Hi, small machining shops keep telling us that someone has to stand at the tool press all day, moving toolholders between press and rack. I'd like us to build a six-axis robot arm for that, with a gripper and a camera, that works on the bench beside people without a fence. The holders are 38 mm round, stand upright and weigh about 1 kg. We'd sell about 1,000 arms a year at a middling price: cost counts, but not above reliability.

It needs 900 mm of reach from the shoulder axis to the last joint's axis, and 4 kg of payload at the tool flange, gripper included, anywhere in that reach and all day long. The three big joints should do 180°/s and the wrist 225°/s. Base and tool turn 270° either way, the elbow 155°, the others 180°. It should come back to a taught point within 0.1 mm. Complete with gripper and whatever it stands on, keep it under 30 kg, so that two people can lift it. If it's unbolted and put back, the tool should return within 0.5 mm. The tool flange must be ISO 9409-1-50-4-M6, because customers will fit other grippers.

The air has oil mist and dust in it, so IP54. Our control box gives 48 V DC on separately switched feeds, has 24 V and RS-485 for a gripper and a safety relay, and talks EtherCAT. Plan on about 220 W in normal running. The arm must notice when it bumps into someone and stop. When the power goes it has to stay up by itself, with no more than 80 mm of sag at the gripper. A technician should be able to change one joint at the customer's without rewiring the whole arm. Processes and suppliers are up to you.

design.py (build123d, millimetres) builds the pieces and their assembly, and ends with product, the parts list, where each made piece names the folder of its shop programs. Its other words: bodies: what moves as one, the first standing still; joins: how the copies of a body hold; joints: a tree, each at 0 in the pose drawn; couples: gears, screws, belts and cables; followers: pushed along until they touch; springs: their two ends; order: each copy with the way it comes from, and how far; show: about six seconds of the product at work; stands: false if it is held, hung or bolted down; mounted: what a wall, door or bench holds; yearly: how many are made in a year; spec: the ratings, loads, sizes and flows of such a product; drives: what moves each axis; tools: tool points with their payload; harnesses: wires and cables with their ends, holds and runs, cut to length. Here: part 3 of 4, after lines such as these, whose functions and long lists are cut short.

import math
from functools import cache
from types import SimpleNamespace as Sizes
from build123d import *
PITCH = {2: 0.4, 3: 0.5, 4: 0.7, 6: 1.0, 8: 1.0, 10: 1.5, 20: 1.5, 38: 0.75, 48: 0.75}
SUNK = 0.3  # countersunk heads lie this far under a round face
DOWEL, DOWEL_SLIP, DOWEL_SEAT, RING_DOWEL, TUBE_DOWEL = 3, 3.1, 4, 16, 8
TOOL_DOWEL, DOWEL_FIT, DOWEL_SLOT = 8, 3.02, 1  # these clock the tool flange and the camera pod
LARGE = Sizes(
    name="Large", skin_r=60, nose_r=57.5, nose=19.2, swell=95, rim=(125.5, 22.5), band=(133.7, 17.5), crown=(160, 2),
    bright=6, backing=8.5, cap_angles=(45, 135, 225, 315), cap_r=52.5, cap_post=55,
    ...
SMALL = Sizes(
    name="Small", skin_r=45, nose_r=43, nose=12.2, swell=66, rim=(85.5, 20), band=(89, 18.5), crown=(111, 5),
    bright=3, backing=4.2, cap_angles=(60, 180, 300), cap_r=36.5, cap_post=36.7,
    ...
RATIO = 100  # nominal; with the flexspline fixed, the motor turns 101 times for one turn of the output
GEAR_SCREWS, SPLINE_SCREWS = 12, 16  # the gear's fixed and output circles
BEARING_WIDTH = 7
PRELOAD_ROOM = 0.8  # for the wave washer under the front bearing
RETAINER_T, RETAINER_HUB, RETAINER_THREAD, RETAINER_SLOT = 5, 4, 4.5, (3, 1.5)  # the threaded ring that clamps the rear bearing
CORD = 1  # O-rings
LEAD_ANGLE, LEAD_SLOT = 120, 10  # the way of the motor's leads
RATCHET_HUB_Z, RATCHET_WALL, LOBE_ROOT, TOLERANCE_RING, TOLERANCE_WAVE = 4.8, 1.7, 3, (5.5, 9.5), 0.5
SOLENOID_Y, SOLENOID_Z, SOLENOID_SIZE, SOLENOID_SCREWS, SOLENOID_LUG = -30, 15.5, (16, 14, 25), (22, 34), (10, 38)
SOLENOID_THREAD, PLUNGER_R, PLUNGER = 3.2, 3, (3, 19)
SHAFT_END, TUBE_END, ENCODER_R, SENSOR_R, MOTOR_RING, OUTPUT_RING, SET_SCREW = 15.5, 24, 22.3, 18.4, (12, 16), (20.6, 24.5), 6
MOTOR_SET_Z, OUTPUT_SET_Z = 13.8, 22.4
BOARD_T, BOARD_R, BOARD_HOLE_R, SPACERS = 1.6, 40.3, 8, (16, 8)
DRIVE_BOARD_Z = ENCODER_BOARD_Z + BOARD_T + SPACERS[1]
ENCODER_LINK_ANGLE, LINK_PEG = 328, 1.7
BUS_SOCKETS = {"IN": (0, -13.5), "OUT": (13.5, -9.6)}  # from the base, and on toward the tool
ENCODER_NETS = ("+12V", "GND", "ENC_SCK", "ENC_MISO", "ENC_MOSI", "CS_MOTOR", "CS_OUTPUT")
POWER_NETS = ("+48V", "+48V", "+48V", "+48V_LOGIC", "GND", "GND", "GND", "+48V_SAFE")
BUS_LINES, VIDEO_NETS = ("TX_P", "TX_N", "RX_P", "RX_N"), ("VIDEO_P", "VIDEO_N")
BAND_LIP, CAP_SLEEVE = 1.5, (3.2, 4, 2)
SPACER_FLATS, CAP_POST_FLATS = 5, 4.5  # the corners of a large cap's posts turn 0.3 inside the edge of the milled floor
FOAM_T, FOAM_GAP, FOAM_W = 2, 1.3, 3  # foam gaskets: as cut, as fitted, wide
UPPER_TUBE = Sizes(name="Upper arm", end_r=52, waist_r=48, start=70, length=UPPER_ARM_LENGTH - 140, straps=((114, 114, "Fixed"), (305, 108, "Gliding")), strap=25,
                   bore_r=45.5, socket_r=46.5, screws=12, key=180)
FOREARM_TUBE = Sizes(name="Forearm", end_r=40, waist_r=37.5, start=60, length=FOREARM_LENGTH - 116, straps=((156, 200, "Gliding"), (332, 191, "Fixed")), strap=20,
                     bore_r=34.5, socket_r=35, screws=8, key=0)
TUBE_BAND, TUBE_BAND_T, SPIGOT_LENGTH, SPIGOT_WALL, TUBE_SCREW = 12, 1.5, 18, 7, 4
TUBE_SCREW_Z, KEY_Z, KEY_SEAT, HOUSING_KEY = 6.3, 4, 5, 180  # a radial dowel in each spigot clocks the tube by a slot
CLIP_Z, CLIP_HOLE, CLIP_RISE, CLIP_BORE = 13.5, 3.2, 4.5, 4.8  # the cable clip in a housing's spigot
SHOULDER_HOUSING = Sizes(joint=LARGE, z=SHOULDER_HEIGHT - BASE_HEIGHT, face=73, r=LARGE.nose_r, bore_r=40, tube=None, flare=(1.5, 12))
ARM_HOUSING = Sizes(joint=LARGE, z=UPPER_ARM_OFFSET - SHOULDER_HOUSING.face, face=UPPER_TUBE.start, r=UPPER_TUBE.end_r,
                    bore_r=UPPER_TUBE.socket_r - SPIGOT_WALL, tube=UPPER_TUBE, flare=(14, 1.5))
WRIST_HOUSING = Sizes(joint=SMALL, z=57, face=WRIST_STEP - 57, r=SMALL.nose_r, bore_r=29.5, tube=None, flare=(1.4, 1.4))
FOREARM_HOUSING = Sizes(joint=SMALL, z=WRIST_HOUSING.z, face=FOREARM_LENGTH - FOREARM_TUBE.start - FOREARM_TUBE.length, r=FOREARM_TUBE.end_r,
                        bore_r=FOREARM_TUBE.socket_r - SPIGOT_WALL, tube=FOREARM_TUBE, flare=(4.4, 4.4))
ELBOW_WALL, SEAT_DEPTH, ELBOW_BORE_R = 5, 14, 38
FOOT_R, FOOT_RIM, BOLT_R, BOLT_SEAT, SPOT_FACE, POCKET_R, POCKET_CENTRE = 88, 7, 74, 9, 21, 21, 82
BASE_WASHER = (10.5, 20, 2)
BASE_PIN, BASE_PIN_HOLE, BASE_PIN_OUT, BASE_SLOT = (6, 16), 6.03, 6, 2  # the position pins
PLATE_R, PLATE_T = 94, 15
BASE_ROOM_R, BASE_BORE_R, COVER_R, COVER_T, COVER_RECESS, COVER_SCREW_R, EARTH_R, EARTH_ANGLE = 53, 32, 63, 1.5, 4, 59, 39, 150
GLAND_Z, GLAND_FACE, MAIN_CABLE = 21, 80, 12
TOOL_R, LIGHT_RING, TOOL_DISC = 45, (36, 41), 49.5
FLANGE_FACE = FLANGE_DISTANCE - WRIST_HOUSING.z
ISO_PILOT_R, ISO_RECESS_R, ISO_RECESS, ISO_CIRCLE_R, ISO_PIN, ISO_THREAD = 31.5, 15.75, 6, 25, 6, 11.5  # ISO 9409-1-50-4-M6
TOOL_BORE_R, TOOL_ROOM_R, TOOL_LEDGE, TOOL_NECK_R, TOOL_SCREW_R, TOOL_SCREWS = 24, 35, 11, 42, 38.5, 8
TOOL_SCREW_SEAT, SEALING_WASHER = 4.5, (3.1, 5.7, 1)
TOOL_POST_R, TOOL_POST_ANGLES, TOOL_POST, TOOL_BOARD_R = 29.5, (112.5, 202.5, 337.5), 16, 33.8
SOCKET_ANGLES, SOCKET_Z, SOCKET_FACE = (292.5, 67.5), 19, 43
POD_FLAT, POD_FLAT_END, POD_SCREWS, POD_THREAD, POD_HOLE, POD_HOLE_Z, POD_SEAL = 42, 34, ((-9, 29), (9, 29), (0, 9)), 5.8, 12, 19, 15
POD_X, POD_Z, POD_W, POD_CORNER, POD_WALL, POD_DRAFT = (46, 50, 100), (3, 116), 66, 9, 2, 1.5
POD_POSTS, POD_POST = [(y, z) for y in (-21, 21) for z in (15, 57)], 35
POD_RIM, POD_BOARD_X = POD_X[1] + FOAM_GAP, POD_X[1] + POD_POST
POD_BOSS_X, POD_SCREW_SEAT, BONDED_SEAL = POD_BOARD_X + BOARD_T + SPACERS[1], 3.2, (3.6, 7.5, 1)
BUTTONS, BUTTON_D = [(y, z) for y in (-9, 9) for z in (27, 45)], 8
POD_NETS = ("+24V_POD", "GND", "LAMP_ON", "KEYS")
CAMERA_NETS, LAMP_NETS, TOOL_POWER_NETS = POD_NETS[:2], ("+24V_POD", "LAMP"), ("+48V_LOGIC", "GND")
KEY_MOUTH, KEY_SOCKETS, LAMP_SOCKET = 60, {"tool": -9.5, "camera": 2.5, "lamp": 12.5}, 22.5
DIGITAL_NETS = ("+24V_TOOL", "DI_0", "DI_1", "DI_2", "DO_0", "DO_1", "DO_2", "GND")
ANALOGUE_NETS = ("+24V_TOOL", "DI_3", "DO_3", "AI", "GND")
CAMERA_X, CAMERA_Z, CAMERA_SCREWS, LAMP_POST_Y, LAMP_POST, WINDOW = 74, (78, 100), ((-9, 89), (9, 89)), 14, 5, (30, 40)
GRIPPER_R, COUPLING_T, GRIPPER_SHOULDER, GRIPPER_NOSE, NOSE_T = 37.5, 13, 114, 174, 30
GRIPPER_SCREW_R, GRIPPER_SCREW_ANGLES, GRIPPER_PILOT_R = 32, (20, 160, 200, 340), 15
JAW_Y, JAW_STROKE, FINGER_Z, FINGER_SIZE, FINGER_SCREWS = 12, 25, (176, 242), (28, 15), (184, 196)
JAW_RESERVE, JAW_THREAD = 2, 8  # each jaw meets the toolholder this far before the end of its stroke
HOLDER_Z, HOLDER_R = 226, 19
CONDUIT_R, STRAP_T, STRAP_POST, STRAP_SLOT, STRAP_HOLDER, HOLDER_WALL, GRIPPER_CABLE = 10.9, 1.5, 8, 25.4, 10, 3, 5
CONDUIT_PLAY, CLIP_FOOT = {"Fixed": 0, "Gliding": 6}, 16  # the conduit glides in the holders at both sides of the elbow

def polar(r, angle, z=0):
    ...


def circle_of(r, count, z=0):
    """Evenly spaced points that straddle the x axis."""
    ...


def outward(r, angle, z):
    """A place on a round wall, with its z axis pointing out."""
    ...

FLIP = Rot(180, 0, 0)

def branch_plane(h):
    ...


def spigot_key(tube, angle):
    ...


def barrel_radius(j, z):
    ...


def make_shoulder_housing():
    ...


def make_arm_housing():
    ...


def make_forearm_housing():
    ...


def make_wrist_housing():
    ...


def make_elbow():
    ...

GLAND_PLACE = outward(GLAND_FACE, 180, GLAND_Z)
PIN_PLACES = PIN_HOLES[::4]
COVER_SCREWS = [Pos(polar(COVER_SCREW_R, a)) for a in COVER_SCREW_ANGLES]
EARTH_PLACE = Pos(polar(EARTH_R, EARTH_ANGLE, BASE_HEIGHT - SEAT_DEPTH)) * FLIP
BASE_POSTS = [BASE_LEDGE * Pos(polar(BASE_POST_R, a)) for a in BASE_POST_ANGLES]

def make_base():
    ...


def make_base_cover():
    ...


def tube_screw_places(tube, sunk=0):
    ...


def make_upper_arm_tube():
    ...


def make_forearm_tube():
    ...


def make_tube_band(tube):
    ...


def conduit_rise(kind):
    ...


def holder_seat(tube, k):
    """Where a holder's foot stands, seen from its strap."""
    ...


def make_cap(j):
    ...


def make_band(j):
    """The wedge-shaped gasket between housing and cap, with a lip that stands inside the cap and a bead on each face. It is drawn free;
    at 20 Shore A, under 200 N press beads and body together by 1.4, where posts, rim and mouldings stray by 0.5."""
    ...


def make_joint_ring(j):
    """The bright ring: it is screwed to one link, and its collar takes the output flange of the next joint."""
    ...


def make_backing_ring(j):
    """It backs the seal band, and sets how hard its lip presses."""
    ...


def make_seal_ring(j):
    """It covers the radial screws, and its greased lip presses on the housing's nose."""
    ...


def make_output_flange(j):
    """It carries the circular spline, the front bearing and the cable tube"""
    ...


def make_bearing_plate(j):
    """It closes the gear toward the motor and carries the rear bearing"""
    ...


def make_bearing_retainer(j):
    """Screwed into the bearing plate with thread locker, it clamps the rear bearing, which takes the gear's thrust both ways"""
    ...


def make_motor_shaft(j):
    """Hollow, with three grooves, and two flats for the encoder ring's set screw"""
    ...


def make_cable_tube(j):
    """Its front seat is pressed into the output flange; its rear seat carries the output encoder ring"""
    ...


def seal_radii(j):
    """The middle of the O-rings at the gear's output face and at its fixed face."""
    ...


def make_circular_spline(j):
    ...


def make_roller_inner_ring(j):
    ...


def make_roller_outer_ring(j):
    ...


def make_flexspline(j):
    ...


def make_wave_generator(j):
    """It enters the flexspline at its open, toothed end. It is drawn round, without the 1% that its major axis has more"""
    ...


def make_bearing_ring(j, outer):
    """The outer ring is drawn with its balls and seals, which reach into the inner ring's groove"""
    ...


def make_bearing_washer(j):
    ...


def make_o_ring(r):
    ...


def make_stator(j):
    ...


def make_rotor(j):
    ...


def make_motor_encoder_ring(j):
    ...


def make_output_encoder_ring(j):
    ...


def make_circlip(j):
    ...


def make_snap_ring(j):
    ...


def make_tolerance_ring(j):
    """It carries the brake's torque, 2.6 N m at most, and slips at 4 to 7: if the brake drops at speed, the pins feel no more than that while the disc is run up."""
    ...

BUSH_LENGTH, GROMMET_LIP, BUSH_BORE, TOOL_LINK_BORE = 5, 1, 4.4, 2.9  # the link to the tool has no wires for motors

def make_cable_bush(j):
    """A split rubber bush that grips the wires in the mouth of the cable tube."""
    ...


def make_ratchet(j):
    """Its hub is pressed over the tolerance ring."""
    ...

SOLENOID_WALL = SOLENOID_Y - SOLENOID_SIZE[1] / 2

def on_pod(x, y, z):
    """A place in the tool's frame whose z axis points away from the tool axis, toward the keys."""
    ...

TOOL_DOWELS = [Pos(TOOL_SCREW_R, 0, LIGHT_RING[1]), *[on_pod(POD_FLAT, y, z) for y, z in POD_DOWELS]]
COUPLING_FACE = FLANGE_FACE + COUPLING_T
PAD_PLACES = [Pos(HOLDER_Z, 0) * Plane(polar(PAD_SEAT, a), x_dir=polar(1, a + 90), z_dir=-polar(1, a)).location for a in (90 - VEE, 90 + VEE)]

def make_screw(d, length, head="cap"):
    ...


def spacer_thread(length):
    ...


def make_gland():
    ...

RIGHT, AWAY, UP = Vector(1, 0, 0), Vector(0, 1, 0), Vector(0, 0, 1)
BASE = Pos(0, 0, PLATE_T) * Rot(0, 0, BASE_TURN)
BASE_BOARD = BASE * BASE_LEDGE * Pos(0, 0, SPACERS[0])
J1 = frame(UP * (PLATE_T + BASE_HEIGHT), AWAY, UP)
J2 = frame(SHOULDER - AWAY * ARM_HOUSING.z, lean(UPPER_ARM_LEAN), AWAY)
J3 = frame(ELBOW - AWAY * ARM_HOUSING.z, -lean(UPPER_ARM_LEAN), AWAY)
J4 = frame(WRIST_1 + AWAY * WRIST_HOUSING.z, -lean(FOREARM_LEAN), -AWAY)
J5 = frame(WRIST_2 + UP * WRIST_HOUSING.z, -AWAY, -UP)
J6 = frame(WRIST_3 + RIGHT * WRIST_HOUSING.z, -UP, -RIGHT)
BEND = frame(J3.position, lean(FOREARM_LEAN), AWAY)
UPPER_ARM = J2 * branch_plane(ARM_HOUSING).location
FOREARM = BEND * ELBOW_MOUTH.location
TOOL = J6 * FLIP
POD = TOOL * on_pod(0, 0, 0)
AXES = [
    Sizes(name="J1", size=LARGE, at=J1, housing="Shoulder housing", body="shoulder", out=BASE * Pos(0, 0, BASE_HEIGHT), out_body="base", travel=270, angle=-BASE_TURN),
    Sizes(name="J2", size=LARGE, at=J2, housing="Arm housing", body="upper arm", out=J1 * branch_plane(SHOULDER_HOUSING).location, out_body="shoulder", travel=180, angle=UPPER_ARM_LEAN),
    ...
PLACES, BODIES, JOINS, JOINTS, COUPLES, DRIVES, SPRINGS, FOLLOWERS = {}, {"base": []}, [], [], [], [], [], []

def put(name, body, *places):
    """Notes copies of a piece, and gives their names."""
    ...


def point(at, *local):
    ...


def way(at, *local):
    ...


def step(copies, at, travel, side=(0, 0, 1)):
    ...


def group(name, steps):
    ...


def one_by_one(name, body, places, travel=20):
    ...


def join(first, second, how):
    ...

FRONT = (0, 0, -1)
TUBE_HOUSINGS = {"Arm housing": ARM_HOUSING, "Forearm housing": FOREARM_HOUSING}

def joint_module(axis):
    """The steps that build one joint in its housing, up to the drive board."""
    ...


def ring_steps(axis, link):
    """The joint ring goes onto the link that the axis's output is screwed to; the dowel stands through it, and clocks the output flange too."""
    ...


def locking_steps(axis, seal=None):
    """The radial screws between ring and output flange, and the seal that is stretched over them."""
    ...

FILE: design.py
def key_step(tube, at, angle, link, body):
    place = at * spigot_key(tube, angle) * Pos(0, 0, -KEY_SEAT)
    dowel = put("Tube dowel", body, place)
    join(dowel, link, "press")  # m6 in a reamed hole, drawn at its nominal size
    return step(dowel, place, 10)


def tube_steps(tube, copy, at, body, end):
    screws = tube_screw_places(tube, SUNK)[end * tube.screws:][:tube.screws]
    band = put(f"{tube.name} band", body, at * Pos(0, 0, end * (tube.length - TUBE_BAND)))
    join(band, copy, "press")
    return [*one_by_one(f"Radial screw M{TUBE_SCREW}, thread lock", body, [at * s for s in screws]), {"put": band, "in_place": "opened"}]  # slid on from the tube


def sealed_screws(name, body, seats):
    return [step(put("Sealing washer", body, *seats), seats[0], 20), step(put(name, body, *[at * Pos(0, 0, SEALING_WASHER[2]) for at in seats]), seats[0], 20)]


def cap_steps(axis):
    j, at, body = axis.size, axis.at, axis.body
    seats = [at * Pos(polar(j.cap_r, a, j.floor + j.cap_post)) for a in j.cap_angles]
    cap, sleeves = put(f"{j.name} cap", body, at), put("Cap sleeve", body, *seats)
    for sleeve in sleeves:
        join([sleeve], cap, "press")
    return [group(f"{axis.name} cap", [{"put": cap}, step(sleeves, at, 20)]), step(put(f"{j.name} cap gasket", body, at), at, 70), step([f"@{axis.name} cap"], at, 60),
            *sealed_screws("Cap screw", body, [seat * Pos(0, 0, CAP_SLEEVE[2]) for seat in seats])]


def base_board_steps(axis):
    """The board hangs under the base's ledge, with its sockets toward the cover."""
    board, axis.bush = (put(name, "base", BASE_BOARD) for name in ("Base board", "Board grommet"))
    axis.bush_z = -SEAT_DEPTH - SPACERS[0]
    join(axis.bush, board, "press")
    return [step(put(f"Spacer {SPACERS[0]}", "base", *[BASE * at for at in BASE_POSTS]), BASE_BOARD, 50), step(board, BASE_BOARD, 40), step(axis.bush, BASE_BOARD, 30),
            step(put("Board screw", "base", *[BASE * at * Pos(0, 0, SPACERS[0] + BOARD_T) for at in BASE_POSTS]), BASE_BOARD, 30)]


def arm_steps():
    j1, j2, j3, j4, j5, j6 = AXES
    modules = [joint_module(axis) for axis in AXES]
    base, elbow, tool_body = put("Base", "base", BASE), put("Elbow", "forearm", BEND), put("Tool body", "tool", TOOL)
    upper, fore = put("Upper arm tube", "upper arm", UPPER_ARM), put("Forearm tube", "forearm", FOREARM)
    modules[4]["steps"] += ring_steps(j4, j5.casting)
    modules[5]["steps"] += ring_steps(j5, j6.casting)
    for axis, module in zip(AXES, modules):
        if h := TUBE_HOUSINGS.get(axis.housing):
            module["steps"].append(key_step(h.tube, axis.at * branch_plane(h).location, HOUSING_KEY, axis.casting, axis.body))
    return [
        *modules, group("elbow", [{"put": elbow}, key_step(FOREARM_TUBE, FOREARM, FOREARM_TUBE.key, elbow, "forearm"), *ring_steps(j3, elbow)]),
        group("tool body", [{"put": tool_body}, *ring_steps(j6, tool_body)]),
        {"put": base}, *one_by_one("Cable gland", "base", [BASE * GLAND_PLACE]), *one_by_one("Earth screw", "base", [BASE * EARTH_PLACE * Pos(0, 0, 0.8)], 60),
        *ring_steps(j1, base), step(["@J1 module"], J1, 40), *locking_steps(j1), *base_board_steps(j1),
        *ring_steps(j2, j1.casting), step(["@J2 module"], J2, 40), *locking_steps(j2),
        step(upper, UPPER_ARM, 30), *tube_steps(UPPER_TUBE, upper, UPPER_ARM, "upper arm", 0),
        step(["@J3 module"], UPPER_ARM, 30), *tube_steps(UPPER_TUBE, upper, UPPER_ARM, "upper arm", 1),
        step(["@elbow"], J3, 40, FRONT), *locking_steps(j3),
        step(fore, FOREARM, 30), *tube_steps(FOREARM_TUBE, fore, FOREARM, "forearm", 0),
        step(["@J4 module"], FOREARM, 30), *tube_steps(FOREARM_TUBE, fore, FOREARM, "forearm", 1),
        step(["@J5 module"], J4, 30, FRONT), *locking_steps(j4), step(["@J6 module"], J5, 30, FRONT), *locking_steps(j5),
        step(["@tool body"], J6, 30, FRONT), *locking_steps(j6, "Tool seal band")]


def tool_steps():
    def tool(name, *places):
        return put(name, "tool", *[TOOL * at for at in places or [Pos()]])

    def pod(name, *places):
        return put(name, "tool", *[POD * at for at in places or [Pos()]])

    sockets = [TOOL * outward(SOCKET_FACE, a, SOCKET_Z) for a in SOCKET_ANGLES]
    lamp_posts = [Pos(CAMERA_X, y, CAMERA_Z[1]) for y in (-LAMP_POST_Y, LAMP_POST_Y)]
    front_wall = Pos(POD_Z[1] - POD_WALL, 0, POD_X[1]) * Rot(0, -90 - POD_DRAFT, 0)
    cover_seats = [Pos(z, y, POD_X[2] - POD_SCREW_SEAT) for y, z in POD_POSTS]
    cover, pane = pod("Pod cover"), pod("Camera window", front_wall * Pos(CAMERA_X - POD_X[1], 0))
    flange, dowel = tool("Tool flange"), tool("Flange dowel", Pos(-ISO_CIRCLE_R, 0, FLANGE_FACE - 6))
    tray, gasket = pod("Pod tray"), pod("Pod gasket", Pos(0, 0, POD_X[1]))
    board, grommet = (tool(name, Pos(0, 0, TOOL_LEDGE + TOOL_POST)) for name in ("Tool board", "Tool link grommet"))
    AXES[-1].bush, AXES[-1].bush_z = grommet, -TOOL_LEDGE - TOOL_POST
    dowels = one_by_one("Tool dowel", "tool", [TOOL * at * Pos(0, 0, -DOWEL_SEAT) for at in TOOL_DOWELS])
    for pin in dowels:
        join(pin["put"], ["Tool body-1"], "press")  # m6 in a reamed hole, drawn at its nominal size
    join(grommet, board, "press")
    join(gasket, tray, "glue")
    join(pane, cover, "glue")
    join(dowel, flange, "press")  # m6 in H7, drawn at its nominal size
    for k in (1, 2):
        JOINS.append([f"Socket cap-{k}", f"Tool socket-{k}", "press"])  # rubber, drawn as squeezed
    return [
        *dowels, *one_by_one("Tool socket", "tool", sockets), *one_by_one("Socket cap", "tool", sockets),
        step(tool(f"Spacer {TOOL_POST}", *[Rot(0, 0, a) * Pos(TOOL_POST_R, 0, TOOL_LEDGE) for a in TOOL_POST_ANGLES]), TOOL, 40),
        step(board, TOOL, 30), step(grommet, TOOL, 15),
        step(tool("Board screw", *[Pos(polar(TOOL_POST_R, a, TOOL_LEDGE + TOOL_POST + BOARD_T)) for a in TOOL_POST_ANGLES]), TOOL, 30),
        group("camera", [
            {"put": tray}, step(tool("Camera"), POD, 10), step(pod("Pod screw", *[Pos(z, y, POD_X[0] + SUNK) * FLIP for y, z in CAMERA_SCREWS]), POD, 15, FRONT),
            step(tool(f"Spacer {LAMP_POST}", *lamp_posts), TOOL, 20), step(tool("Lamp board", Pos(CAMERA_X, 0, CAMERA_Z[1] + LAMP_POST)), TOOL, 20),
            step(tool("Board screw", *[Pos(0, 0, LAMP_POST + BOARD_T) * at for at in lamp_posts]), TOOL, 20)]),
        step(pod("Pod O-ring", Pos(POD_HOLE_Z, 0, POD_FLAT + 0.4 * CORD)), POD, 15), step(["@camera"], POD, 15),
        *sealed_screws("Tray screw", "tool", [POD * Pos(z, y, POD_X[1]) for y, z in POD_SCREWS]), step(gasket, POD, 60),
        step(pod(f"Spacer {POD_POST}", *[Pos(z, y, POD_X[1]) for y, z in POD_POSTS]), POD, 15), step(pod("Key board", Pos(0, 0, POD_BOARD_X)), POD, 15),
        step(pod(f"Spacer {SPACERS[1]}", *[Pos(z, y, POD_BOARD_X + BOARD_T) for y, z in POD_POSTS]), POD, 15),
        step(pod("Button", *[Pos(z, y, POD_BOARD_X + BOARD_T) for y, z in BUTTONS]), POD, 20),
        group("pod cover", [{"put": cover}, {"put": pane, "path": [way(POD, -8, 0, 0), way(POD, 0, 0, -50)]}]),
        step(["@pod cover"], POD, 60), step(pod("Bonded seal", *cover_seats), POD, 15), step(pod("Cover screw", *[at * Pos(0, 0, BONDED_SEAL[2]) for at in cover_seats]), POD, 15),
        step(tool("Light ring O-ring", Pos(0, 0, LIGHT_RING[0] + 0.4 * CORD)), TOOL, 80), step(tool("Light ring"), TOOL, 80),
        step(tool("Light ring O-ring", Pos(0, 0, LIGHT_RING[1] - 0.4 * CORD)), TOOL, 80), step(flange, TOOL, 80),
        *sealed_screws("Tool flange screw, thread lock", "tool", [TOOL * Pos(p) for p in circle_of(TOOL_SCREW_R, TOOL_SCREWS, TOOL_DISC - TOOL_SCREW_SEAT)]), step(dowel, TOOL, 15)]


def gripper_steps():
    jaws = [put("Gripper jaw", body, TOOL * Rot(0, 0, turn)) for body, turn in (("far jaw", 0), ("near jaw", 180))]
    body = put("Gripper body", "tool", TOOL)
    steps = [
        step(put("Gripper coupling", "tool", TOOL), TOOL, 70),
        step(put("Coupling screw", "tool", *[TOOL * Pos(p) for p in circle_of(ISO_CIRCLE_R, 4, COUPLING_FACE - 6.5)]), TOOL, 25),
        step(body + jaws[0] + jaws[1], TOOL, 60),
        step(put("Gripper screw", "tool", *[TOOL * Pos(polar(GRIPPER_SCREW_R, a, COUPLING_FACE + 28)) for a in GRIPPER_SCREW_ANGLES]), TOOL, 60)]
    for jaw, name, turn in zip(jaws, ("far jaw", "near jaw"), (0, 180)):
        side = TOOL * Rot(0, 0, turn)
        DRIVES.append({"joint": name, "by": body + jaw, "rated": 130, "peak": 185, "speed": 75, "brake": True})  # one motor moves both jaws, and locks itself without a brake
        JOINTS.append({"name": name, "type": "slide", "on": "tool", "moves": name, "at": point(side, 0, JAW_Y / 2, GRIPPER_NOSE - 9), "axis": way(side, AWAY),
                       "range": [-JAW_RESERVE, JAW_STROKE - JAW_RESERVE]})
        across = side * Rot(0, -90, 0)
        finger, pads = put("Gripper finger", name, across), one_by_one("Finger pad", name, [across * at for at in PAD_PLACES], 5)
        for pad in pads:
            join(pad["put"], finger, "glue")
        steps += [group(f"{name}'s finger", [{"put": finger}, *pads]), step([f"@{name}'s finger"], side, 20, AWAY),
                  step(put("Finger screw", name, *[side * outward(JAW_Y + FINGER_SIZE[1] - 10, 90, z) for z in FINGER_SCREWS]), side, 25, AWAY)]
    return [*steps, step(put("Toolholder", "tool", Pos(point(TOOL, 0, 0, HOLDER_Z))), Pos(), 80)]  # only the fingers hold it


def strap_places(tube, at):
    return [at * Rot(0, 0, angle) * Pos(0, 0, station - tube.start) for station, angle, _ in tube.straps]


def on_wrist(at, angle, z, turn):
    """A clip's place on a wrist housing; the cable runs along its x axis."""
    return at * outward(barrel_radius(SMALL, z), angle, z) * Rot(0, 0, turn)


# The gripper's cable is held on each side of each wrist joint
WRIST_CLIPS = [("wrist 1", on_wrist(J5, 64, 22, -60)), ("wrist 1", on_wrist(J5, 270, 54, 0)), ("wrist 2", on_wrist(J6, 100, 57, 90)), ("wrist 2", on_wrist(J6, 70, 21, 75))]


def closing_steps():
    under = BASE * Pos(0, 0, COVER_RECESS - COVER_T)
    gasket = put("Base gasket", "base", BASE * Pos(0, 0, COVER_RECESS + FOAM_GAP - FOAM_T))
    join(gasket, ["Base-1"], "glue")
    plate = put("Mounting plate", "base", BASE * Pos(0, 0, -PLATE_T))
    pins = put("Position pin", "base", *[BASE * at * Pos(0, 0, BASE_PIN_OUT - BASE_PIN[1]) for at in PIN_PLACES])
    for pin in pins:
        join([pin], plate, "press")  # m6 in a reamed hole, drawn at its nominal size
    steps = [step(gasket, BASE, 10, FRONT), step(put("Base cover", "base", under), BASE, 10, FRONT),
             step(put("Cover screw", "base", *[under * at * FLIP for at in COVER_SCREWS]), BASE, 15, FRONT),
             group("mounting plate", [{"put": plate}, step(pins, BASE, 15)]), step(["@mounting plate"], BASE, 10, FRONT),
             *[{"put": put(name, "base", BASE * Pos(p)), "path": [[0, 0, 28], way(BASE, 2 * p.X, 0, 0)]}
               for name, z in (("Base washer", BOLT_SEAT), ("Base bolt", BOLT_SEAT + BASE_WASHER[2])) for p in circle_of(BOLT_R, 4, z)]]
    for tube, at, body in ((UPPER_TUBE, UPPER_ARM, "upper arm"), (FOREARM_TUBE, FOREARM, "forearm")):
        for k, (name, place) in enumerate(zip(("inner", "outer"), strap_places(tube, at))):
            strap = put(f"{tube.name} {name} strap", body, place)
            holder = put(f"{tube.straps[k][2]} holder", body, place * holder_seat(tube, k))
            join(strap, [f"{tube.name} tube-1"], "tie")
            join(strap, holder, "tie")
            steps += [step(holder, place, 10, RIGHT), {"put": strap, "in_place": "wound"}]
    for body, place in WRIST_CLIPS:
        clip = put("Wrist clip", body, place)
        join(clip, next(axis.casting for axis in AXES if axis.body == body), "glue")
        steps.append(step(clip, place, 8))
    return steps


ORDER = [*arm_steps(), *tool_steps(), *[s for axis in AXES for s in cap_steps(axis)], *gripper_steps(), *closing_steps()]

# +48V, for the bridges: 4.6 A typical, 12 A without end and 27 A for under a second, behind the box's 12 A electronic breaker. Three AWG22 wires and three
#   contacts a pole, in every link as far as J6. The box has the braking resistor.
# +48V_LOGIC, 1.4 A behind a 2 A fuse: no stop cuts it. Each drive board makes 12 V and 3.3 V of it for gates, encoders, controller and bus chip, and notes in
#   its memory on which turn its joint stands. The tool board makes 24 V, 1.5 A for both M8 sockets (1.7 A electronic breaker; each output limits itself) and the pod
#   (0.5 A resettable fuse).
# +48V_SAFE, 0.7 A behind a 1 A fuse: from the two contacts of the box's safety relay. It alone feeds the brake solenoids, which pull in one after another, and
#   it switches the gate drivers' supply. At the stop button the drives ramp down, J2 in 0.8 s at the worst; after 1.2 s the relay opens this rail and +48V,
#   whatever the controllers do and the motors feed back. The box buffers all three rails for that time if the mains fail.
# Each motor: three half bridges on its drive board (motor leads). Each brake: a low-side switch there (brake leads). Both encoders of a joint: SPI (encoder link).
# EtherCAT: two pairs, into port 0 of each node (IN, seven ways on the drives) and out of port 1 (OUT, six ways), so that the nodes count J1 to J6 and the tool.
# Camera: 100BASE-T1 on a third pair in the same plugs, which the boards pass on. Earth and the main cable's screens end on a screw in the base.
# Keys and lamp: pod link and lamp leads. Gripper: 24 V, 1 A and RS-485 from the box, in the outer conduit.
# The links are loose, fine-stranded PTFE wires; a pair is two of them twisted on a 20 mm lay, with no jacket, and the closed metal arm is their screen.
#   AWG22 bears 2990 degrees of twist a metre, and the ends of travel ask 1770 at J1 and 2030 at J4 and J5. J6 has only AWG26, which bears 3950, and asks 2270.
# Each link is made and tested with its plugs, which pass the cable tube. It goes into its module before bush and grommet are closed round it; its tail is fed
#   into the next housing as that is offered up.

BOARD_TOP = DRIVE_BOARD_Z + BOARD_T
PLUG_Z, TWIST_SLACK = BOARD_TOP + 3.7, 0.5
BUS_REFS, BUS_COLOURS = {"IN": "J6", "OUT": "J7"}, ("yellow", "orange", "white", "blue", "green", "grey")


def power_cores(amps):
    """Net, wire and current of each pin of a power plug."""
    wires = {"+48V": ("AWG22 PTFE flex red", amps / 3), "GND": ("AWG22 PTFE flex black", amps / 3), "+48V_LOGIC": ("AWG26 PTFE flex brown", 1.4), "+48V_SAFE": ("AWG26 PTFE flex violet", 0.7)}
    return [(net, pin, *wires[net]) for pin, net in enumerate(POWER_NETS, 1)]


def bus_nets(port):
    """The pins of a bus plug."""
    return [*[f"{port}_{line}" for line in BUS_LINES], *VIDEO_NETS]


def through_joint(axis, side):
    """From a drive board through its grommet, down the cable tube, and through the bush at its mouth or the next board's grommet. Only between these two do the wires twist."""
    j, board, port = axis.size, axis.drive_board[0], "IN" if axis in AXES[:2] else "OUT"
    top, (x, y) = axis.at * Pos(0, 0, j.floor + BOARD_TOP), BUS_SOCKETS[port]
    return Sizes(
        port=port, last="bush", after=axis.nuts[0],
        ends={f"{side} power": {"board": board, "ref": "J1", "keyed": "black housing, key A"}, f"{side} bus": {"board": board, "ref": BUS_REFS[port]}},
        holds={"grommet": {"by": axis.grommet[0], "at": point(top, 0, 0, -1.4), "along": way(top, UP), "after": axis.grommet[0]},
               "bush": {"by": axis.bush[0], "at": point(axis.at, 0, 0, axis.bush_z), "along": way(top, UP), "after": axis.bush[0]}},
        runs=[[f"{side} power", 13, "grommet"], [f"{side} bus", round(math.hypot(x, y) + 15), point(top, x / 2, y / 2, 12), "grommet"],
              ["grommet", j.floor + DRIVE_BOARD_Z - axis.bush_z + TWIST_SLACK, "bush"]])


def through_branch(axis, side, h, after=None):
    """From a drive board down its notch, and into the housing's branch."""
    board, top, late = axis.drive_board[0], axis.at * Pos(0, 0, axis.size.floor + BOARD_TOP), {"after": after} if after else {}
    fork, clip, port = f"{side} fork", f"{side} clip", "OUT" if axis in AXES[:2] else "IN"
    ends = {f"{side} power": {"ref": "J2", "keyed": "white housing, key B"}, f"{side} bus": {"ref": BUS_REFS[port]}}
    holds = {fork: {"at": point(top, 36, 0, -8), "along": way(top, UP)}}
    bus = [42, point(top, 22, -9, 11)] if port == "OUT" else [58, point(top, 8, -16, 11), point(top, 23, -14, 9)]
    runs = [[f"{side} power", 16, fork], [f"{side} bus", *bus, point(top, 33, -5, 4), fork]]
    if h.tube:
        holds[clip] = {"by": axis.clip[0], "at": point(axis.clip_place, 0, 0, CLIP_RISE), "along": way(axis.clip_place, RIGHT)}
        runs.append([fork, 56 if axis.size is LARGE else 37, clip])
    return Sizes(port=port, last=clip if h.tube else fork, after=axis.clip[0] if h.tube else None, holds=holds, runs=runs,
                 ends={name: {"board": board, **end, **late} for name, end in ends.items()})


def link(name, first, second, middle, wires, cover=None):
    """middle: length and way between the two sides' last holds; none if the second side fans out from the first's."""
    via, ends = [first.last, *middle, second.last], first.ends | second.ends
    pins = [f"b bus.{k + 1}" for k in range(len(BUS_COLOURS))]
    if "b video" in ends:
        pins[len(BUS_LINES):] = "b video.1", "b video.2"
    pairs = [[">".join(dict.fromkeys(nets)), f"a bus.{k}", pin, f"AWG26 PTFE flex twisted pair {colour}", 0.02]
             for k, (pin, colour, *nets) in enumerate(zip(pins, BUS_COLOURS, bus_nets(first.port), bus_nets(second.port)), 1)]
    between = [{"via": via, "cover": cover} if cover else via] if middle else []
    return {"name": name, "after": first.after, "ends": ends, "holds": first.holds | second.holds, "runs": first.runs + between + second.runs, "wires": wires + pairs}


def power_wires(amps):
    return [[net, f"a power.{pin}", f"b power.{pin}", wire, round(current, 1)] for net, pin, wire, current in power_cores(amps)]


def leads(name, after, first, second, via, nets, wire, amps):
    colours = ("red", "black", "white", "yellow", "green", "blue", "grey", "brown")
    return {"name": name, "after": after, "ends": {"a": first, "b": second}, "runs": [["a", *via, "b"]],
            "wires": [[net, f"a.{k + 1}", f"b.{k + 1}", f"{wire} silicone {colours[k]}", amps if net[0] == "+" or net == "GND" or len(nets) < 4 else 0.02] for k, net in enumerate(nets)]}


def joint_harnesses(axis):
    j, n, board = axis.size, axis.name, axis.drive_board[0]
    floor = axis.at * Pos(0, 0, j.floor)
    slot, notch = floor * Rot(0, 0, LEAD_ANGLE), floor * Rot(0, 0, ENCODER_LINK_ANGLE)
    winding = j.stack[1] - j.floor
    start, out = ((j.lead_slot[1], 0, winding + j.overhang), UP) if j is LARGE else ((j.winding_r, 0, winding + j.overhang / 2), RIGHT)
    return [
        leads(f"{n} motor leads", board, {"on": axis.stator[0], "by": "lead", "at": point(slot, *start), "out": way(slot, out), "row": way(slot, AWAY), "pitch": 2},
              {"board": board, "ref": "J3", "fitted_in_place": True, "amps": 8.5}, [50, point(slot, 36, 0, 3), point(slot, 36.5, 0, PLUG_Z - 8)],
              ("MOTOR_U", "MOTOR_V", "MOTOR_W"), *(("AWG18", 7.9) if j is LARGE else ("AWG22", 3.5))),
        leads(f"{n} brake leads", board,
              {"on": axis.solenoid[0], "by": "lead", "at": point(floor, -4, SOLENOID_WALL + SOLENOID_SIZE[1], PLUG_Z + 5), "out": way(floor, AWAY), "row": way(floor, RIGHT), "pitch": 1.25},
              {"board": board, "ref": "J4"}, [18], ("+48V_SAFE", "BRAKE"), "AWG28", 0.1),
        leads(f"{n} encoder link", axis.encoder_board[0], {"board": axis.encoder_board[0], "ref": "J1"}, {"board": board, "ref": "J5", "after": board},
              [17, point(notch, 37.5, 0, DRIVE_BOARD_Z - 1.7)], ENCODER_NETS, "AWG30", 0.05)]


def main_cable():
    """Its housings go on when it has been fed through the gland."""
    gland, board = BASE * GLAND_PLACE, {"board": "Base board-1", "fitted_in_place": True}
    cores = [(net, f"power.{pin}", "0.5 mm2", wire.split()[-1], amps) for net, pin, wire, amps in power_cores(12)]
    cores += [(net, f"bus.{pin}", "0.14 mm2", colour, 0.02) for pin, (net, colour) in enumerate(zip(bus_nets("OUT"), BUS_COLOURS), 1)]
    cores += [("PE", "earth.1", "1 mm2", "green-yellow", 0), ("PE", "earth.1", "0.5 mm2", "grey", 0)]  # the second is the screens' drain
    return {
        "name": "Main cable", "after": "Board screw-1",
        "ends": {"box": {"by": "open", "at": [-200, -60, MAIN_CABLE / 2], "out": [0.4, 0.87, 0.3]}, "strip": {"by": "strip", "at": point(gland, 0, 0, -36), "along": way(gland, -UP)},
                 "power": {**board, "ref": "J2", "keyed": "white housing, key B"}, "bus": {**board, "ref": "J3"},
                 "earth": {"on": "Earth screw-1", "by": "ring M4", "at": point(BASE * EARTH_PLACE, 0, 0, 0), "out": way(BASE, -polar(1, EARTH_ANGLE)), "row": [0, 0, -1]}},
        "holds": {"gland": {"by": "Cable gland-1", "at": point(gland, 0, 0, 15), "along": way(gland, UP)}},
        "runs": [["box", 138, "gland", 51, "strip"], ["strip", 35, "power"], {"via": ["strip", 38, "bus"], "cover": "twisted"}, ["strip", 45, "earth"]],
        "cables": [{"kind": "16x0.5 screened hybrid PUR cable with three foil-screened twisted pairs", "d": MAIN_CABLE, "from": "box", "to": "strip",
                    "cores": [[net, str(k), str(k), f"{colour} {size}", amps] for k, (net, _, size, colour, amps) in enumerate(cores, 1)]}],
        "wires": [[net, f"strip.{k}", end, f"{size} PTFE {colour}", amps] for k, (net, end, size, colour, amps) in enumerate(cores, 1)]}


def arm_links():
    j1, j2, j3, j4, j5, j6 = AXES
    board = {"board": "Base board-1", "after": j1.bush[0]}
    base = Sizes(port="OUT", last="bush", holds={}, ends={"b power": {**board, "ref": "J1", "keyed": "black housing, key A"}, "b bus": {**board, "ref": "J4"}},
                 runs=[["b power", 13, "bush"], ["b bus", 33, point(BASE_BOARD, -2, 9, 13), "bush"]])
    board = {"board": "Tool board-1", "after": j6.bush[0]}
    tool = Sizes(
        port="IN", last="bush", holds={},
        ends={"b power": {**board, "ref": "J1"}, "b bus": {**board, "ref": "J5", "keyed": "by its length"},
              "b video": {"on": "Camera-1", "by": "JST GH 3", "at": point(TOOL, POD_X[1] + 12, 11, CAMERA_Z[0]), "out": way(TOOL, -UP), "row": way(TOOL, AWAY), "after": "@camera"}},
        runs=[["b power", 19, point(TOOL, -4, 4, 34), "bush"], ["b bus", 17, point(TOOL, -4, -1, 34), "bush"],
              ["b video", 135, point(TOOL, POD_X[1] + 10, 9, 55), point(TOOL, POD_X[1], 3, POD_HOLE_Z), point(TOOL, 36, 3, POD_HOLE_Z), point(TOOL, 31, 3.5, 28), point(TOOL, 20, 3, 36),
               point(TOOL, 6, 1, 36), "bush"]])
    tool_wires = [["+48V_LOGIC", "a power.4", "b power.1", "AWG26 PTFE flex brown", 1], ["GND", "a power.5", "b power.2", "AWG26 PTFE flex black", 1]]
    return [link("Link base to J1", through_joint(j1, "a"), base, [], power_wires(12)),
            link("Link J1 to J2", through_joint(j2, "a"), through_branch(j1, "b", SHOULDER_HOUSING, "@J2 module"), [52], power_wires(12)),
            link("Link J2 to J3", through_branch(j2, "a", ARM_HOUSING), through_branch(j3, "b", ARM_HOUSING, "@J3 module"), [330], power_wires(12), "braid"),
            link("Link J3 to J4", through_joint(j3, "a"), through_branch(j4, "b", FOREARM_HOUSING, "@J4 module"),
                 [440, point(BEND, 15, 0, -40), point(FOREARM, 0, 0, 0)], power_wires(12), "braid"),
            link("Link J4 to J5", through_joint(j4, "a"), through_branch(j5, "b", WRIST_HOUSING, "@J5 module"), [40], power_wires(9)),
            link("Link J5 to J6", through_joint(j5, "a"), through_branch(j6, "b", WRIST_HOUSING, "@J6 module"), [40], power_wires(4.5)),
            link("Link J6 to tool", through_joint(j6, "a"), tool, [], tool_wires)]


def tool_harnesses():
    board, keys = "Tool board-1", "Key board-1"
    plug_z, key_z = TOOL_LEDGE + TOOL_POST + BOARD_T + 2, POD_BOARD_X + BOARD_T + 2
    sides = [TOOL * Rot(0, 0, angle) for angle in SOCKET_ANGLES]
    return [
        *[leads(f"{name} socket leads", board, {"on": f"Tool socket-{k + 1}", "by": "lead", "at": point(side, SOCKET_FACE - 9, 0, SOCKET_Z), "out": way(side, -RIGHT), "row": way(side, AWAY), "pitch": 0.8},
                {"board": board, "ref": f"J{k + 3}", "fitted_in_place": True}, [19, point(side, 29.5, 0, SOCKET_Z + 4), point(side, 29.5, 0, plug_z - 2)], nets, "AWG28", 1.5)
          for k, (name, side, nets) in enumerate(zip(("Digital", "Analogue"), sides, (DIGITAL_NETS, ANALOGUE_NETS)))],
        leads("Pod link", keys, {"board": board, "ref": "J2"}, {"board": keys, "ref": "J1"},
              [115, point(TOOL, 31, 0, plug_z - 4), point(TOOL, 36, 0, POD_HOLE_Z), point(POD, POD_HOLE_Z, 0, POD_X[1] + 4), point(POD, KEY_MOUTH, KEY_SOCKETS["tool"], key_z - 14),
               point(POD, KEY_MOUTH + 11, KEY_SOCKETS["tool"], key_z - 6)], POD_NETS, "AWG28", 0.15),
        leads("Camera link", keys, {"board": keys, "ref": "J2", "keyed": "by a label"},
              {"on": "Camera-1", "by": "JST GH 2", "at": point(TOOL, POD_X[1] + 12, 0, CAMERA_Z[0]), "out": way(TOOL, -UP), "row": way(TOOL, AWAY)},
              [39, point(POD, KEY_MOUTH + 11, KEY_SOCKETS["camera"], key_z - 6), point(POD, KEY_MOUTH + 6, 0, POD_X[1] + 18)], CAMERA_NETS, "AWG28", 0.1),
        leads("Lamp leads", keys, {"board": keys, "ref": "J3", "keyed": "by a label"}, {"board": "Lamp board-1", "ref": "J1"}, [45, point(POD, CAMERA_Z[0] - 2, LAMP_SOCKET, key_z - 4)], LAMP_NETS, "AWG28", 0.04)]


def gripper_cable():
    """The dress pack: a conduit in two fixed and two gliding holders, and then the bare cable, with slack for the whole travel of all six axes."""
    eyes = [place * holder_seat(tube, k) * Pos(conduit_rise(tube.straps[k][2]), 0)
            for tube, at in ((UPPER_TUBE, UPPER_ARM), (FOREARM_TUBE, FOREARM)) for k, place in enumerate(strap_places(tube, at))]
    holds = {name: {"by": f"Fixed holder-{k}", "at": point(eye, 0, 0, 0), "along": way(eye, UP)} for k, name, eye in ((1, "upper arm", eyes[0]), (2, "forearm", eyes[3]))}
    holds |= {f"clip {k}": {"by": f"Wrist clip-{k}", "at": point(place, 0, 0, CLIP_RISE), "along": way(place, RIGHT)} for k, (_, place) in enumerate(WRIST_CLIPS, 1)}
    outlet = TOOL * outward(GRIPPER_R, -110, COUPLING_FACE + 8)
    over_bench = [1000, [-255, -80, 75], [-380, 30, 95], [-355, 170, 85], [-225, 180, 80], [-118, 125, 135]]
    first_guide, second_guide = ([point(eye, 0, 0, z) for z in (-20, 0, 20)] for eye in eyes[1:3])
    round_elbow = [850, *first_guide, [100, 100, 550], [112, 20, 595], [155, -45, 550], *second_guide]
    round_wrist = [330, [465, -45, 275], [493, 0, 313], [445, 60, 305], "clip 1", 220, [420, 155, 240], [470, 174, 215], "clip 2",
                   250, [510, 100, 285], [540, 50, 290], [500, 20, 305], [465, 60, 315], "clip 3", 90, [478, 82, 380], "clip 4",
                   450, [520, 65, 215], [580, 55, 225], [594, 40, 340]]
    return {
        "name": "Gripper cable", "holds": holds,
        "ends": {"box": {"by": "open", "at": [-330, -200, 14], "out": [0.6, 0.7, 0.35]}, "gripper": {"on": "Gripper body-1", "by": "mould", "at": point(outlet, 0, 0, 0), "out": way(outlet, UP)}},
        "runs": [{"via": ["box", *over_bench, "upper arm", *round_elbow, "forearm"], "cover": "conduit 16"}, ["forearm", *round_wrist, "gripper"]],
        "cables": [{"kind": "5x0.25 robot cable", "d": GRIPPER_CABLE, "from": "box", "to": "gripper",
                    "cores": [[net, str(k + 1), str(k + 1), colour, amps] for k, (net, colour, amps) in
                              enumerate((("+24V", "red", 1), ("GND", "black", 1), ("RS485_A", "white", 0.05), ("RS485_B", "green", 0.05), ("RS485_GND", "grey", 0.05)))]}]}


HARNESSES = [main_cable(), *[harness for axis in AXES for harness in joint_harnesses(axis)], *arm_links(), *tool_harnesses(), gripper_cable()]

# What each piece is

GREY, DARK, LIGHT, WHITE = "#62615d", "#414242", "#b3b5b6", "#c9cbc9"
CAST, BAR = "aluminium A356", "aluminium 6061-T6"


def made(name, material, finish, folder=None, threads=(), **more):
    return {name: {"folder": (folder or name).lower().replace(" ", "_"), "material": material, "finish": finish, **({"threads": threads} if threads else {}), **more}}


def bought(name, sold_as, finish=None, material=None, grams=None, **more):
    return {name: {"bought": sold_as, **{k: v for k, v in (("finish", finish), ("material", material), ("grams", grams)) if v}, **more}}


def thread(male, d, at, depth):
    return {"male": male, "d": d, "pitch": PITCH[d], "from": point(at, 0, 0, 0), "to": point(at, 0, 0, -depth)}


def joint_pieces(j, size, motor, bearing, grams):
    n = j.name
    gear = f"strain wave reducer SHF-{size}-{RATIO}-2SO-SP, size {size}, {RATIO}:1, with crossed roller bearing and a plain wave generator plug bored {2 * j.wave_r:g} H7"
    ball = f"ball bearing {bearing}-2RS, {2 * j.journal_r:g} x {2 * j.bearing_r:g} x {BEARING_WIDTH}"
    seals = [f"ORING {2 * r - CORD:g}x{CORD}" for r in seal_radii(j)]
    taps = [thread(False, j.screw, Pos(p) * FLIP, 9) for p in circle_of(j.spline_circle_r, SPLINE_SCREWS, j.race[0] - 1)]
    return {
        **made(f"{n} joint ring", BAR, "polished aluminium"), **made(f"{n} output flange", BAR, "aluminium"),
        **made(f"{n} bearing plate", BAR, "aluminium", threads=[thread(False, j.retainer, Pos(0, 0, j.bearings[1] - RETAINER_HUB) * FLIP, RETAINER_THREAD)]),
        **made(f"{n} bearing retainer", "steel C45", "blackened steel", threads=[thread(True, j.retainer, Pos(0, 0, j.bearings[1]), RETAINER_T)]),
        **made(f"{n} cable tube", BAR, "aluminium"), **made(f"{n} motor shaft", "alloy steel 42CrMo4", "steel"), **made(f"{n} brake ratchet", "steel C45", "blackened steel"),
        **made(f"{n} backing ring", "acetal (POM)", f"{LIGHT} plastic"), **made(f"{n} seal band", "rubber NBR", f"{GREY} rubber"),
        **made(f"{n} cap", "TPU", f"{DARK} plastic"), **made(f"{n} cap gasket", "silicone", f"{LIGHT} rubber"),
        **bought(f"{n} circular spline", gear, "steel", "ductile iron", grams[0]), **bought(f"{n} flexspline", gear, "steel", "steel", grams[1]),
        **bought(f"{n} wave generator", gear, "steel", "steel", grams[2]), **bought(f"{n} crossed roller inner ring", gear, "steel", "steel", grams[3], threads=taps),
        **bought(f"{n} crossed roller outer ring", gear, "steel", "steel", grams[4]),
        **bought(f"{n} stator", motor, "copper", "steel", grams[5]), **bought(f"{n} rotor", motor, "blackened steel", "steel", grams[6]),
        **bought(f"{n} bearing inner ring", ball, "steel", "steel", grams[7]), **bought(f"{n} bearing outer ring", ball, "steel", "steel", 2 * grams[7]),
        **bought(f"{n} bearing wave washer", f"wave spring washer for bearing {bearing}, 1.6 high when free, 50 N at {PRELOAD_ROOM} high", "steel", "spring steel", 1, flexible=True),
        **bought(f"{n} brake wave spring", f"wave spring washer 61 x 54, 3 high when free, {j.brake_load} N at 1 high", "steel", "spring steel", 4, flexible=True),
        **bought(f"{n} motor encoder ring", f"{ENCODER} hub, bore {2 * j.ratchet_seat_r:g}", "black plastic", "aluminium", 12,
                 threads=[thread(False, 2, outward(ENCODER_R, 90, MOTOR_SET_Z), ENCODER_R - j.ratchet_seat_r)]),
        **bought(f"{n} output encoder ring", f"{ENCODER} sleeve, bore {2 * j.tube_seat_r:g}", "black plastic", "aluminium", 15,
                 threads=[thread(False, 2, outward(ENCODER_R, 90, OUTPUT_SET_Z), ENCODER_R - j.tube_seat_r)]),
        **bought(f"{n} circlip", f"circlip DIN 471 {2 * j.ratchet_seat_r:g}x{j.circlip}", "blackened steel", "spring steel", 2, flexible=True),
        **bought(f"{n} snap ring", f"snap ring for shafts SW {2 * j.journal_r:g}, a circlip without lugs", "blackened steel", "spring steel", grams[8], flexible=True),
        **bought(f"{n} tolerance ring", f"tolerance ring {2 * j.ratchet_seat_r:g} x 4, waves {TOLERANCE_WAVE} high, slips at 4 to 7 N m", "steel", "stainless spring steel 301", 0.4, flexible=True),
        **bought(f"{n} cable bush", f"split cable grommet {2 * j.tube_bore_r:g} x {BUSH_BORE:g}", "black rubber", "rubber", 1),
        **bought(f"{n} flange O-ring", seals[0]), **bought(f"{n} plate O-ring", seals[1]),
        **bought(f"{n} gear screw, thread lock", f"low head socket screw DIN 7984 M{j.screw}x{j.gear_screw}, class 10.9", "blackened steel", "steel",
                 threads=[thread(True, j.screw, Pos(), j.gear_screw)]),
        **bought(f"{n} flange screw, thread lock", f"ISO4762 M{j.screw}x{j.spline_screw}"),
        **bought(f"{n} ring screw, thread lock", f"ISO4762 M{j.screw}x{j.ring_screw}"), **bought(f"Radial screw M{j.screw}, thread lock", f"ISO10642 M{j.screw}x{j.radial_screw}")}


def spacer_piece(length, stud=6, flats=SPACER_FLATS):
    return bought(f"Spacer {length}", f"hexagon spacer M3 x {length}, male-female, {flats} across flats", "nickel", "steel", round(0.13 * length + 0.2, 1),
                  threads=[thread(True, 3, Pos(), stud), thread(False, 3, Pos(0, 0, length), spacer_thread(length))])


ENCODER = "absolute magnetic encoder ring, nonius tracks of 32 and 31 pole pairs, on a"
SOLENOID = "open-frame push solenoid 48 V 1 W holding, 96 ohm, 3 N at stroke 2.5 on a 0.1 s pulse"
GRIPPER = "rack and pinion servo gripper 24 V, stroke 50, 130 N, self-locking, with encoder"
GROMMET = f"split cable grommet for a {2 * BOARD_HOLE_R} hole in a {BOARD_T} panel, bore"
PIECES = {
    **made("Base", CAST, "#8d8f90 paint"), **made("Mounting plate", BAR, "polished aluminium"), **made("Base cover", "aluminium 5052-H32", "aluminium"),
    **made("Shoulder housing", CAST, f"{GREY} paint"), **made("Arm housing", CAST, f"{GREY} paint"), **made("Forearm housing", CAST, f"{GREY} paint"),
    **made("Wrist housing", CAST, f"{GREY} paint"), **made("Elbow", CAST, "#807f7a paint"),
    **made("Upper arm tube", BAR, f"{GREY} paint"), **made("Forearm tube", BAR, f"{GREY} paint"),
    **made("Upper arm band", "silicone", "#8d8f90 rubber"), **made("Forearm band", "silicone", f"{GREY} rubber"),
    **joint_pieces(LARGE, 25, "frameless torque motor 85 x 20, 48 V, 1.4 N m rated, 3030 rpm", 6807, (190, 110, 150, 390, 430, 560, 190, 10, 2.9)),
    **joint_pieces(SMALL, 17, "frameless torque motor 60 x 13, 48 V, 0.5 N m rated, 3788 rpm", 6805, (58, 50, 55, 165, 220, 210, 50, 7, 1.3)),
    **made("Tool seal band", "rubber NBR", f"{WHITE} rubber", "Small seal band"),
    **made("Brake disc", "steel C45", "steel"), **made("Brake lining", "phenolic laminate", "brown plastic"), **made("Steady bush", "phenolic laminate", "brown plastic"),
    **made("Sliding plate", "aluminium 7075-T6", "aluminium"), **made("Preload plate", "steel DC01", "zinc steel"),
    **made("Brake lever", "steel DC01", "zinc steel"), **made("Brake spring", "spring steel", "steel"),
    **bought("Brake shim", "shim ring DIN 988 50 x 62, picked from 0.1 to 0.5 thick on the torque bench", "steel", "steel", 2.5),
    **bought("Guide pin", "shoulder rivet 4 x 9, tail 3", "steel", "steel", 1.1, set=True),
    **bought("Stop pin", "hardened pin with head, 4 m6 x 8", "steel", "steel", 0.9),
    **bought("Pivot pin", "clevis pin 2 x 52 with groove", "steel", "stainless steel", 1.4), **bought("Pivot clip", "DIN6799 1.5"),
    **bought("Solenoid", SOLENOID, "zinc steel", "steel", 24,
             threads=[thread(False, 2, Pos(0, -SOLENOID_SIZE[1] / 2, z - SOLENOID_Z) * Rot(90, 0, 0), SOLENOID_THREAD) for z in SOLENOID_SCREWS]),
    **bought("Solenoid plunger", SOLENOID, "steel", "steel", 3.6), **bought("Solenoid screw", "ISO7045 M2x4"), **bought("Encoder set screw, thread lock", f"ISO4026 M2x{SET_SCREW}"),
    **made("Encoder board", "FR4", "green plastic"), **made("Drive board", "FR4", "green plastic"), **made("Tool board", "FR4", "green plastic"),
    **made("Base board", "FR4", "green plastic"), **made("Key board", "FR4", "green plastic"), **made("Lamp board", "FR4", "black plastic"),
    **spacer_piece(SPACERS[0]), **spacer_piece(SPACERS[1]), **spacer_piece(LARGE.cap_post, flats=CAP_POST_FLATS), **spacer_piece(POD_POST, 4), **spacer_piece(LAMP_POST, 4),
    **made("Tool body", BAR, f"{WHITE} paint"), **made("Tool flange", BAR, "aluminium"), **made("Light ring", "PC", "#5fe6b4 plastic"),
    **bought("Light ring O-ring", f"ORING {2 * TOOL_NECK_R}x{CORD}"), **bought("Pod O-ring", f"ORING {POD_SEAL - 2 * CORD}x{CORD}"),
    **bought("Sealing washer", "aluminium sealing washer for M3, 3.1 x 5.7 x 1", "aluminium", "aluminium", 0.05),
    **bought("Cap sleeve", "spacer sleeve for M3, 3.2 x 4 x 2", "steel", "stainless steel", 0.07),
    **bought("Bonded seal", "bonded sealing washer for M3, 3.6 x 7.5 x 1, steel with an NBR lip", "zinc steel", "steel", 0.2),
    **made("Pod gasket", "foam", "#8d8f90 rubber"), **made("Base gasket", "foam", "black rubber"),
    **bought("Tool socket", "M8 panel socket with leads, 30 V 1.5 A", "nickel", "brass", 5, threads=[thread(True, 8, Pos(), 9)]),
    **bought("Socket cap", "dust cap for an M8 socket", "black rubber", "rubber", 0.5),
    **made("Pod tray", BAR, "aluminium"), **made("Pod cover", "PC-ABS", f"{LIGHT} plastic"), **made("Camera window", "acrylic", "clear"), **made("Button", "silicone", f"{DARK} rubber"),
    **bought("Camera", "colour camera module, 5 megapixels, autofocus, 100BASE-T1, 24 V 2 W", "black plastic", "aluminium", 45,
             threads=[thread(False, 3, at, 6) for at in [Pos(CAMERA_X, y, CAMERA_Z[1]) for y in (-LAMP_POST_Y, LAMP_POST_Y)] + [on_pod(POD_X[1], y, z) * FLIP for y, z in CAMERA_SCREWS]]),
    **made("Gripper coupling", BAR, "black anodised aluminium"), **made("Gripper finger", BAR, "aluminium"), **made("Finger pad", "rubber NBR", "black rubber"),
    **bought("Gripper body", GRIPPER, "black paint", "aluminium", 820),
    **bought("Gripper jaw", GRIPPER, "steel", "steel", 40, threads=[thread(False, 4, outward(JAW_Y, 90, z), JAW_THREAD) for z in FINGER_SCREWS]),
    **bought("Toolholder", "collet toolholder with a 12 mm cutter in a plastic cap", "steel", "steel", 950, prop=True),
    **bought("Board grommet", f"{GROMMET} {BUSH_BORE}", "black rubber", "rubber", 0.7), **bought("Tool link grommet", f"{GROMMET} {TOOL_LINK_BORE}", "black rubber", "rubber", 0.8),
    **bought("Cable clip", f"push-in cable clip for {CLIP_BORE}, fir-tree stud for a {CLIP_HOLE} hole", "black plastic", "PA6", 0.2),
    **bought("Wrist clip", f"bond-on rubber cable saddle with locking strap for {GRIPPER_CABLE}, foot {CLIP_FOOT}", "black rubber", "rubber", 0.7),
    **bought("Cable gland", "cable gland M20x1.5, IP68", "black plastic", "PA6", 12, threads=[thread(True, 20, Pos(), 9)]),
    **{k: v for tube in (UPPER_TUBE, FOREARM_TUBE) for end in ("inner", "outer")
       for k, v in bought(f"{tube.name} {end} strap", f"hook-and-loop strap, {tube.strap} wide, {end}", "black fabric", "fabric", 7).items()},
    **bought("Fixed holder", "dress pack holder, fixed", "black plastic", "nylon (PA6)", 9),
    **bought("Gliding holder", "dress pack holder, gliding", "black plastic", "nylon (PA6)", 12),
    **bought("Ring dowel", f"ISO2338 {DOWEL}x{RING_DOWEL}"), **bought("Tube dowel", f"ISO2338 {DOWEL}x{TUBE_DOWEL}"), **bought("Tool dowel", f"ISO2338 {DOWEL}x{TOOL_DOWEL}"),
    **bought("Flange dowel", f"ISO2338 {ISO_PIN}x16"), **bought("Position pin", f"ISO2338 {BASE_PIN[0]}x{BASE_PIN[1]}"),
    **bought("Cap screw", "ISO4762 M3x8"), **bought("Board screw", "ISO4762 M3x5"), **bought("Tool flange screw, thread lock", "ISO4762 M3x10"), **bought("Tray screw", "ISO4762 M3x14"),
    **bought("Pod screw", "ISO10642 M3x8"), **bought("Cover screw", "ISO7380 M3x8"), **bought("Earth screw", "ISO4762 M4x8"),
    **bought("Coupling screw", "ISO4762 M6x16"), **bought("Gripper screw", "ISO4762 M4x35"), **bought("Finger screw", "ISO4762 M4x12"),
    **bought("Base bolt", "ISO4762 M10x25"), **bought("Base washer", "ISO7089 M10"),
}


def copies(name, piece):
    return [place * piece for place in PLACES[name]]


if __name__ == "__main__":
    assembly = Compound(children=[
        *copies("Base", make_base()),  # Base
        *copies("Base cover", make_base_cover()),  # Base cover
        *copies("Cable gland", make_gland()),  # Cable gland
        *copies("Shoulder housing", make_shoulder_housing()),  # Shoulder housing
        *copies("Arm housing", make_arm_housing()),  # Arm housing
        *copies("Forearm housing", make_forearm_housing()),  # Forearm housing
        *copies("Wrist housing", make_wrist_housing()),  # Wrist housing
        *copies("Elbow", make_elbow()),  # Elbow
        *copies("Upper arm tube", make_upper_arm_tube()),  # Upper arm tube
        *copies("Forearm tube", make_forearm_tube()),  # Forearm tube
        *copies("Upper arm band", make_tube_band(UPPER_TUBE)),  # Upper arm band
        *copies("Forearm band", make_tube_band(FOREARM_TUBE)),  # Forearm band
        *copies("Large joint ring", make_joint_ring(LARGE)),  # Large joint ring
        *copies("Large backing ring", make_backing_ring(LARGE)),  # Large backing ring
        *copies("Large seal band", make_seal_ring(LARGE)),  # Large seal band
        *copies("Large output flange", make_output_flange(LARGE)),  # Large output flange
        *copies("Large bearing plate", make_bearing_plate(LARGE)),  # Large bearing plate
        *copies("Large cable tube", make_cable_tube(LARGE)),  # Large cable tube
        *copies("Large motor shaft", make_motor_shaft(LARGE)),  # Large motor shaft
        *copies("Large brake ratchet", make_ratchet(LARGE)),  # Large brake ratchet
        *copies("Large cap", make_cap(LARGE)),  # Large cap
        *copies("Large cap gasket", make_band(LARGE)),  # Large cap gasket
        *copies("Large circular spline", make_circular_spline(LARGE)),  # Large circular spline
        *copies("Large flexspline", make_flexspline(LARGE)),  # Large flexspline
        *copies("Large wave generator", make_wave_generator(LARGE)),  # Large wave generator
        *copies("Large crossed roller inner ring", make_roller_inner_ring(LARGE)),  # Large crossed roller inner ring
        *copies("Large crossed roller outer ring", make_roller_outer_ring(LARGE)),  # Large crossed roller outer ring
        *copies("Large stator", make_stator(LARGE)),  # Large stator
        *copies("Large rotor", make_rotor(LARGE)),  # Large rotor
        *copies("Large bearing wave washer", make_bearing_washer(LARGE)),  # Large bearing wave washer
        *copies("Large motor encoder ring", make_motor_encoder_ring(LARGE)),  # Large motor encoder ring
        *copies("Large output encoder ring", make_output_encoder_ring(LARGE)),  # Large output encoder ring
        *copies("Large circlip", make_circlip(LARGE)),  # Large circlip
        *copies("Large snap ring", make_snap_ring(LARGE)),  # Large snap ring
        *copies("Large tolerance ring", make_tolerance_ring(LARGE)),  # Large tolerance ring
        *copies("Large bearing retainer", make_bearing_retainer(LARGE)),  # Large bearing retainer
        *copies("Large cable bush", make_cable_bush(LARGE)),  # Large cable bush
        *copies("Large bearing inner ring", make_bearing_ring(LARGE, False)),  # Large bearing inner ring
        *copies("Large bearing outer ring", make_bearing_ring(LARGE, True)),  # Large bearing outer ring
        *copies("Large flange O-ring", make_o_ring(seal_radii(LARGE)[0])),  # Large flange O-ring
        *copies("Large plate O-ring", make_o_ring(seal_radii(LARGE)[1])),  # Large plate O-ring
        *copies("Large gear screw, thread lock", make_screw(LARGE.screw, LARGE.gear_screw, "low")),  # Large gear screw, thread lock
        *copies("Large flange screw, thread lock", make_screw(LARGE.screw, LARGE.spline_screw)),  # Large flange screw, thread lock
        *copies("Large ring screw, thread lock", make_screw(LARGE.screw, LARGE.ring_screw)),  # Large ring screw, thread lock
        *copies("Radial screw M4, thread lock", make_screw(LARGE.screw, LARGE.radial_screw, "sunk")),  # Radial screw M4, thread lock
        *copies("Small joint ring", make_joint_ring(SMALL)),  # Small joint ring
        *copies("Small backing ring", make_backing_ring(SMALL)),  # Small backing ring
        *copies("Small seal band", make_seal_ring(SMALL)),  # Small seal band
        *copies("Small output flange", make_output_flange(SMALL)),  # Small output flange
        *copies("Small bearing plate", make_bearing_plate(SMALL)),  # Small bearing plate
        *copies("Small cable tube", make_cable_tube(SMALL)),  # Small cable tube
        *copies("Small motor shaft", make_motor_shaft(SMALL)),  # Small motor shaft
        *copies("Small brake ratchet", make_ratchet(SMALL)),  # Small brake ratchet
        *copies("Small cap", make_cap(SMALL)),  # Small cap
        *copies("Small cap gasket", make_band(SMALL)),  # Small cap gasket
        *copies("Small circular spline", make_circular_spline(SMALL)),  # Small circular spline
        *copies("Small flexspline", make_flexspline(SMALL)),  # Small flexspline
        *copies("Small wave generator", make_wave_generator(SMALL)),  # Small wave generator
        *copies("Small crossed roller inner ring", make_roller_inner_ring(SMALL)),  # Small crossed roller inner ring
        *copies("Small crossed roller outer ring", make_roller_outer_ring(SMALL)),  # Small crossed roller outer ring
        *copies("Small stator", make_stator(SMALL)),  # Small stator
        *copies("Small rotor", make_rotor(SMALL)),  # Small rotor
        *copies("Small bearing wave washer", make_bearing_washer(SMALL)),  # Small bearing wave washer
        *copies("Small motor encoder ring", make_motor_encoder_ring(SMALL)),  # Small motor encoder ring
        *copies("Small output encoder ring", make_output_encoder_ring(SMALL)),  # Small output encoder ring
        *copies("Small circlip", make_circlip(SMALL)),  # Small circlip
        *copies("Small snap ring", make_snap_ring(SMALL)),  # Small snap ring
        *copies("Small tolerance ring", make_tolerance_ring(SMALL)),  # Small tolerance ring
        *copies("Small bearing retainer", make_bearing_retainer(SMALL)),  # Small bearing retainer
        *copies("Small cable bush", make_cable_bush(SMALL)),  # Small cable bush
        *copies("Small bearing inner ring", make_bearing_ring(SMALL, False)),  # Small bearing inner ring
        *copies("Small bearing outer ring", make_bearing_ring(SMALL, True)),  # Small bearing outer ring
        *copies("Small flange O-ring", make_o_ring(seal_radii(SMALL)[0])),  # Small flange O-ring

        *copies("Small plate O-ring", make_o_ring(seal_radii(SMALL)[1])),  # Small plate O-ring
        *copies("Small gear screw, thread lock", make_screw(SMALL.screw, SMALL.gear_screw, "low")),  # Small gear screw, thread lock
        *copies("Small flange screw, thread lock", make_screw(SMALL.screw, SMALL.spline_screw)),  # Small flange screw, thread lock
        *copies("Small ring screw, thread lock", make_screw(SMALL.screw, SMALL.ring_screw)),  # Small ring screw, thread lock
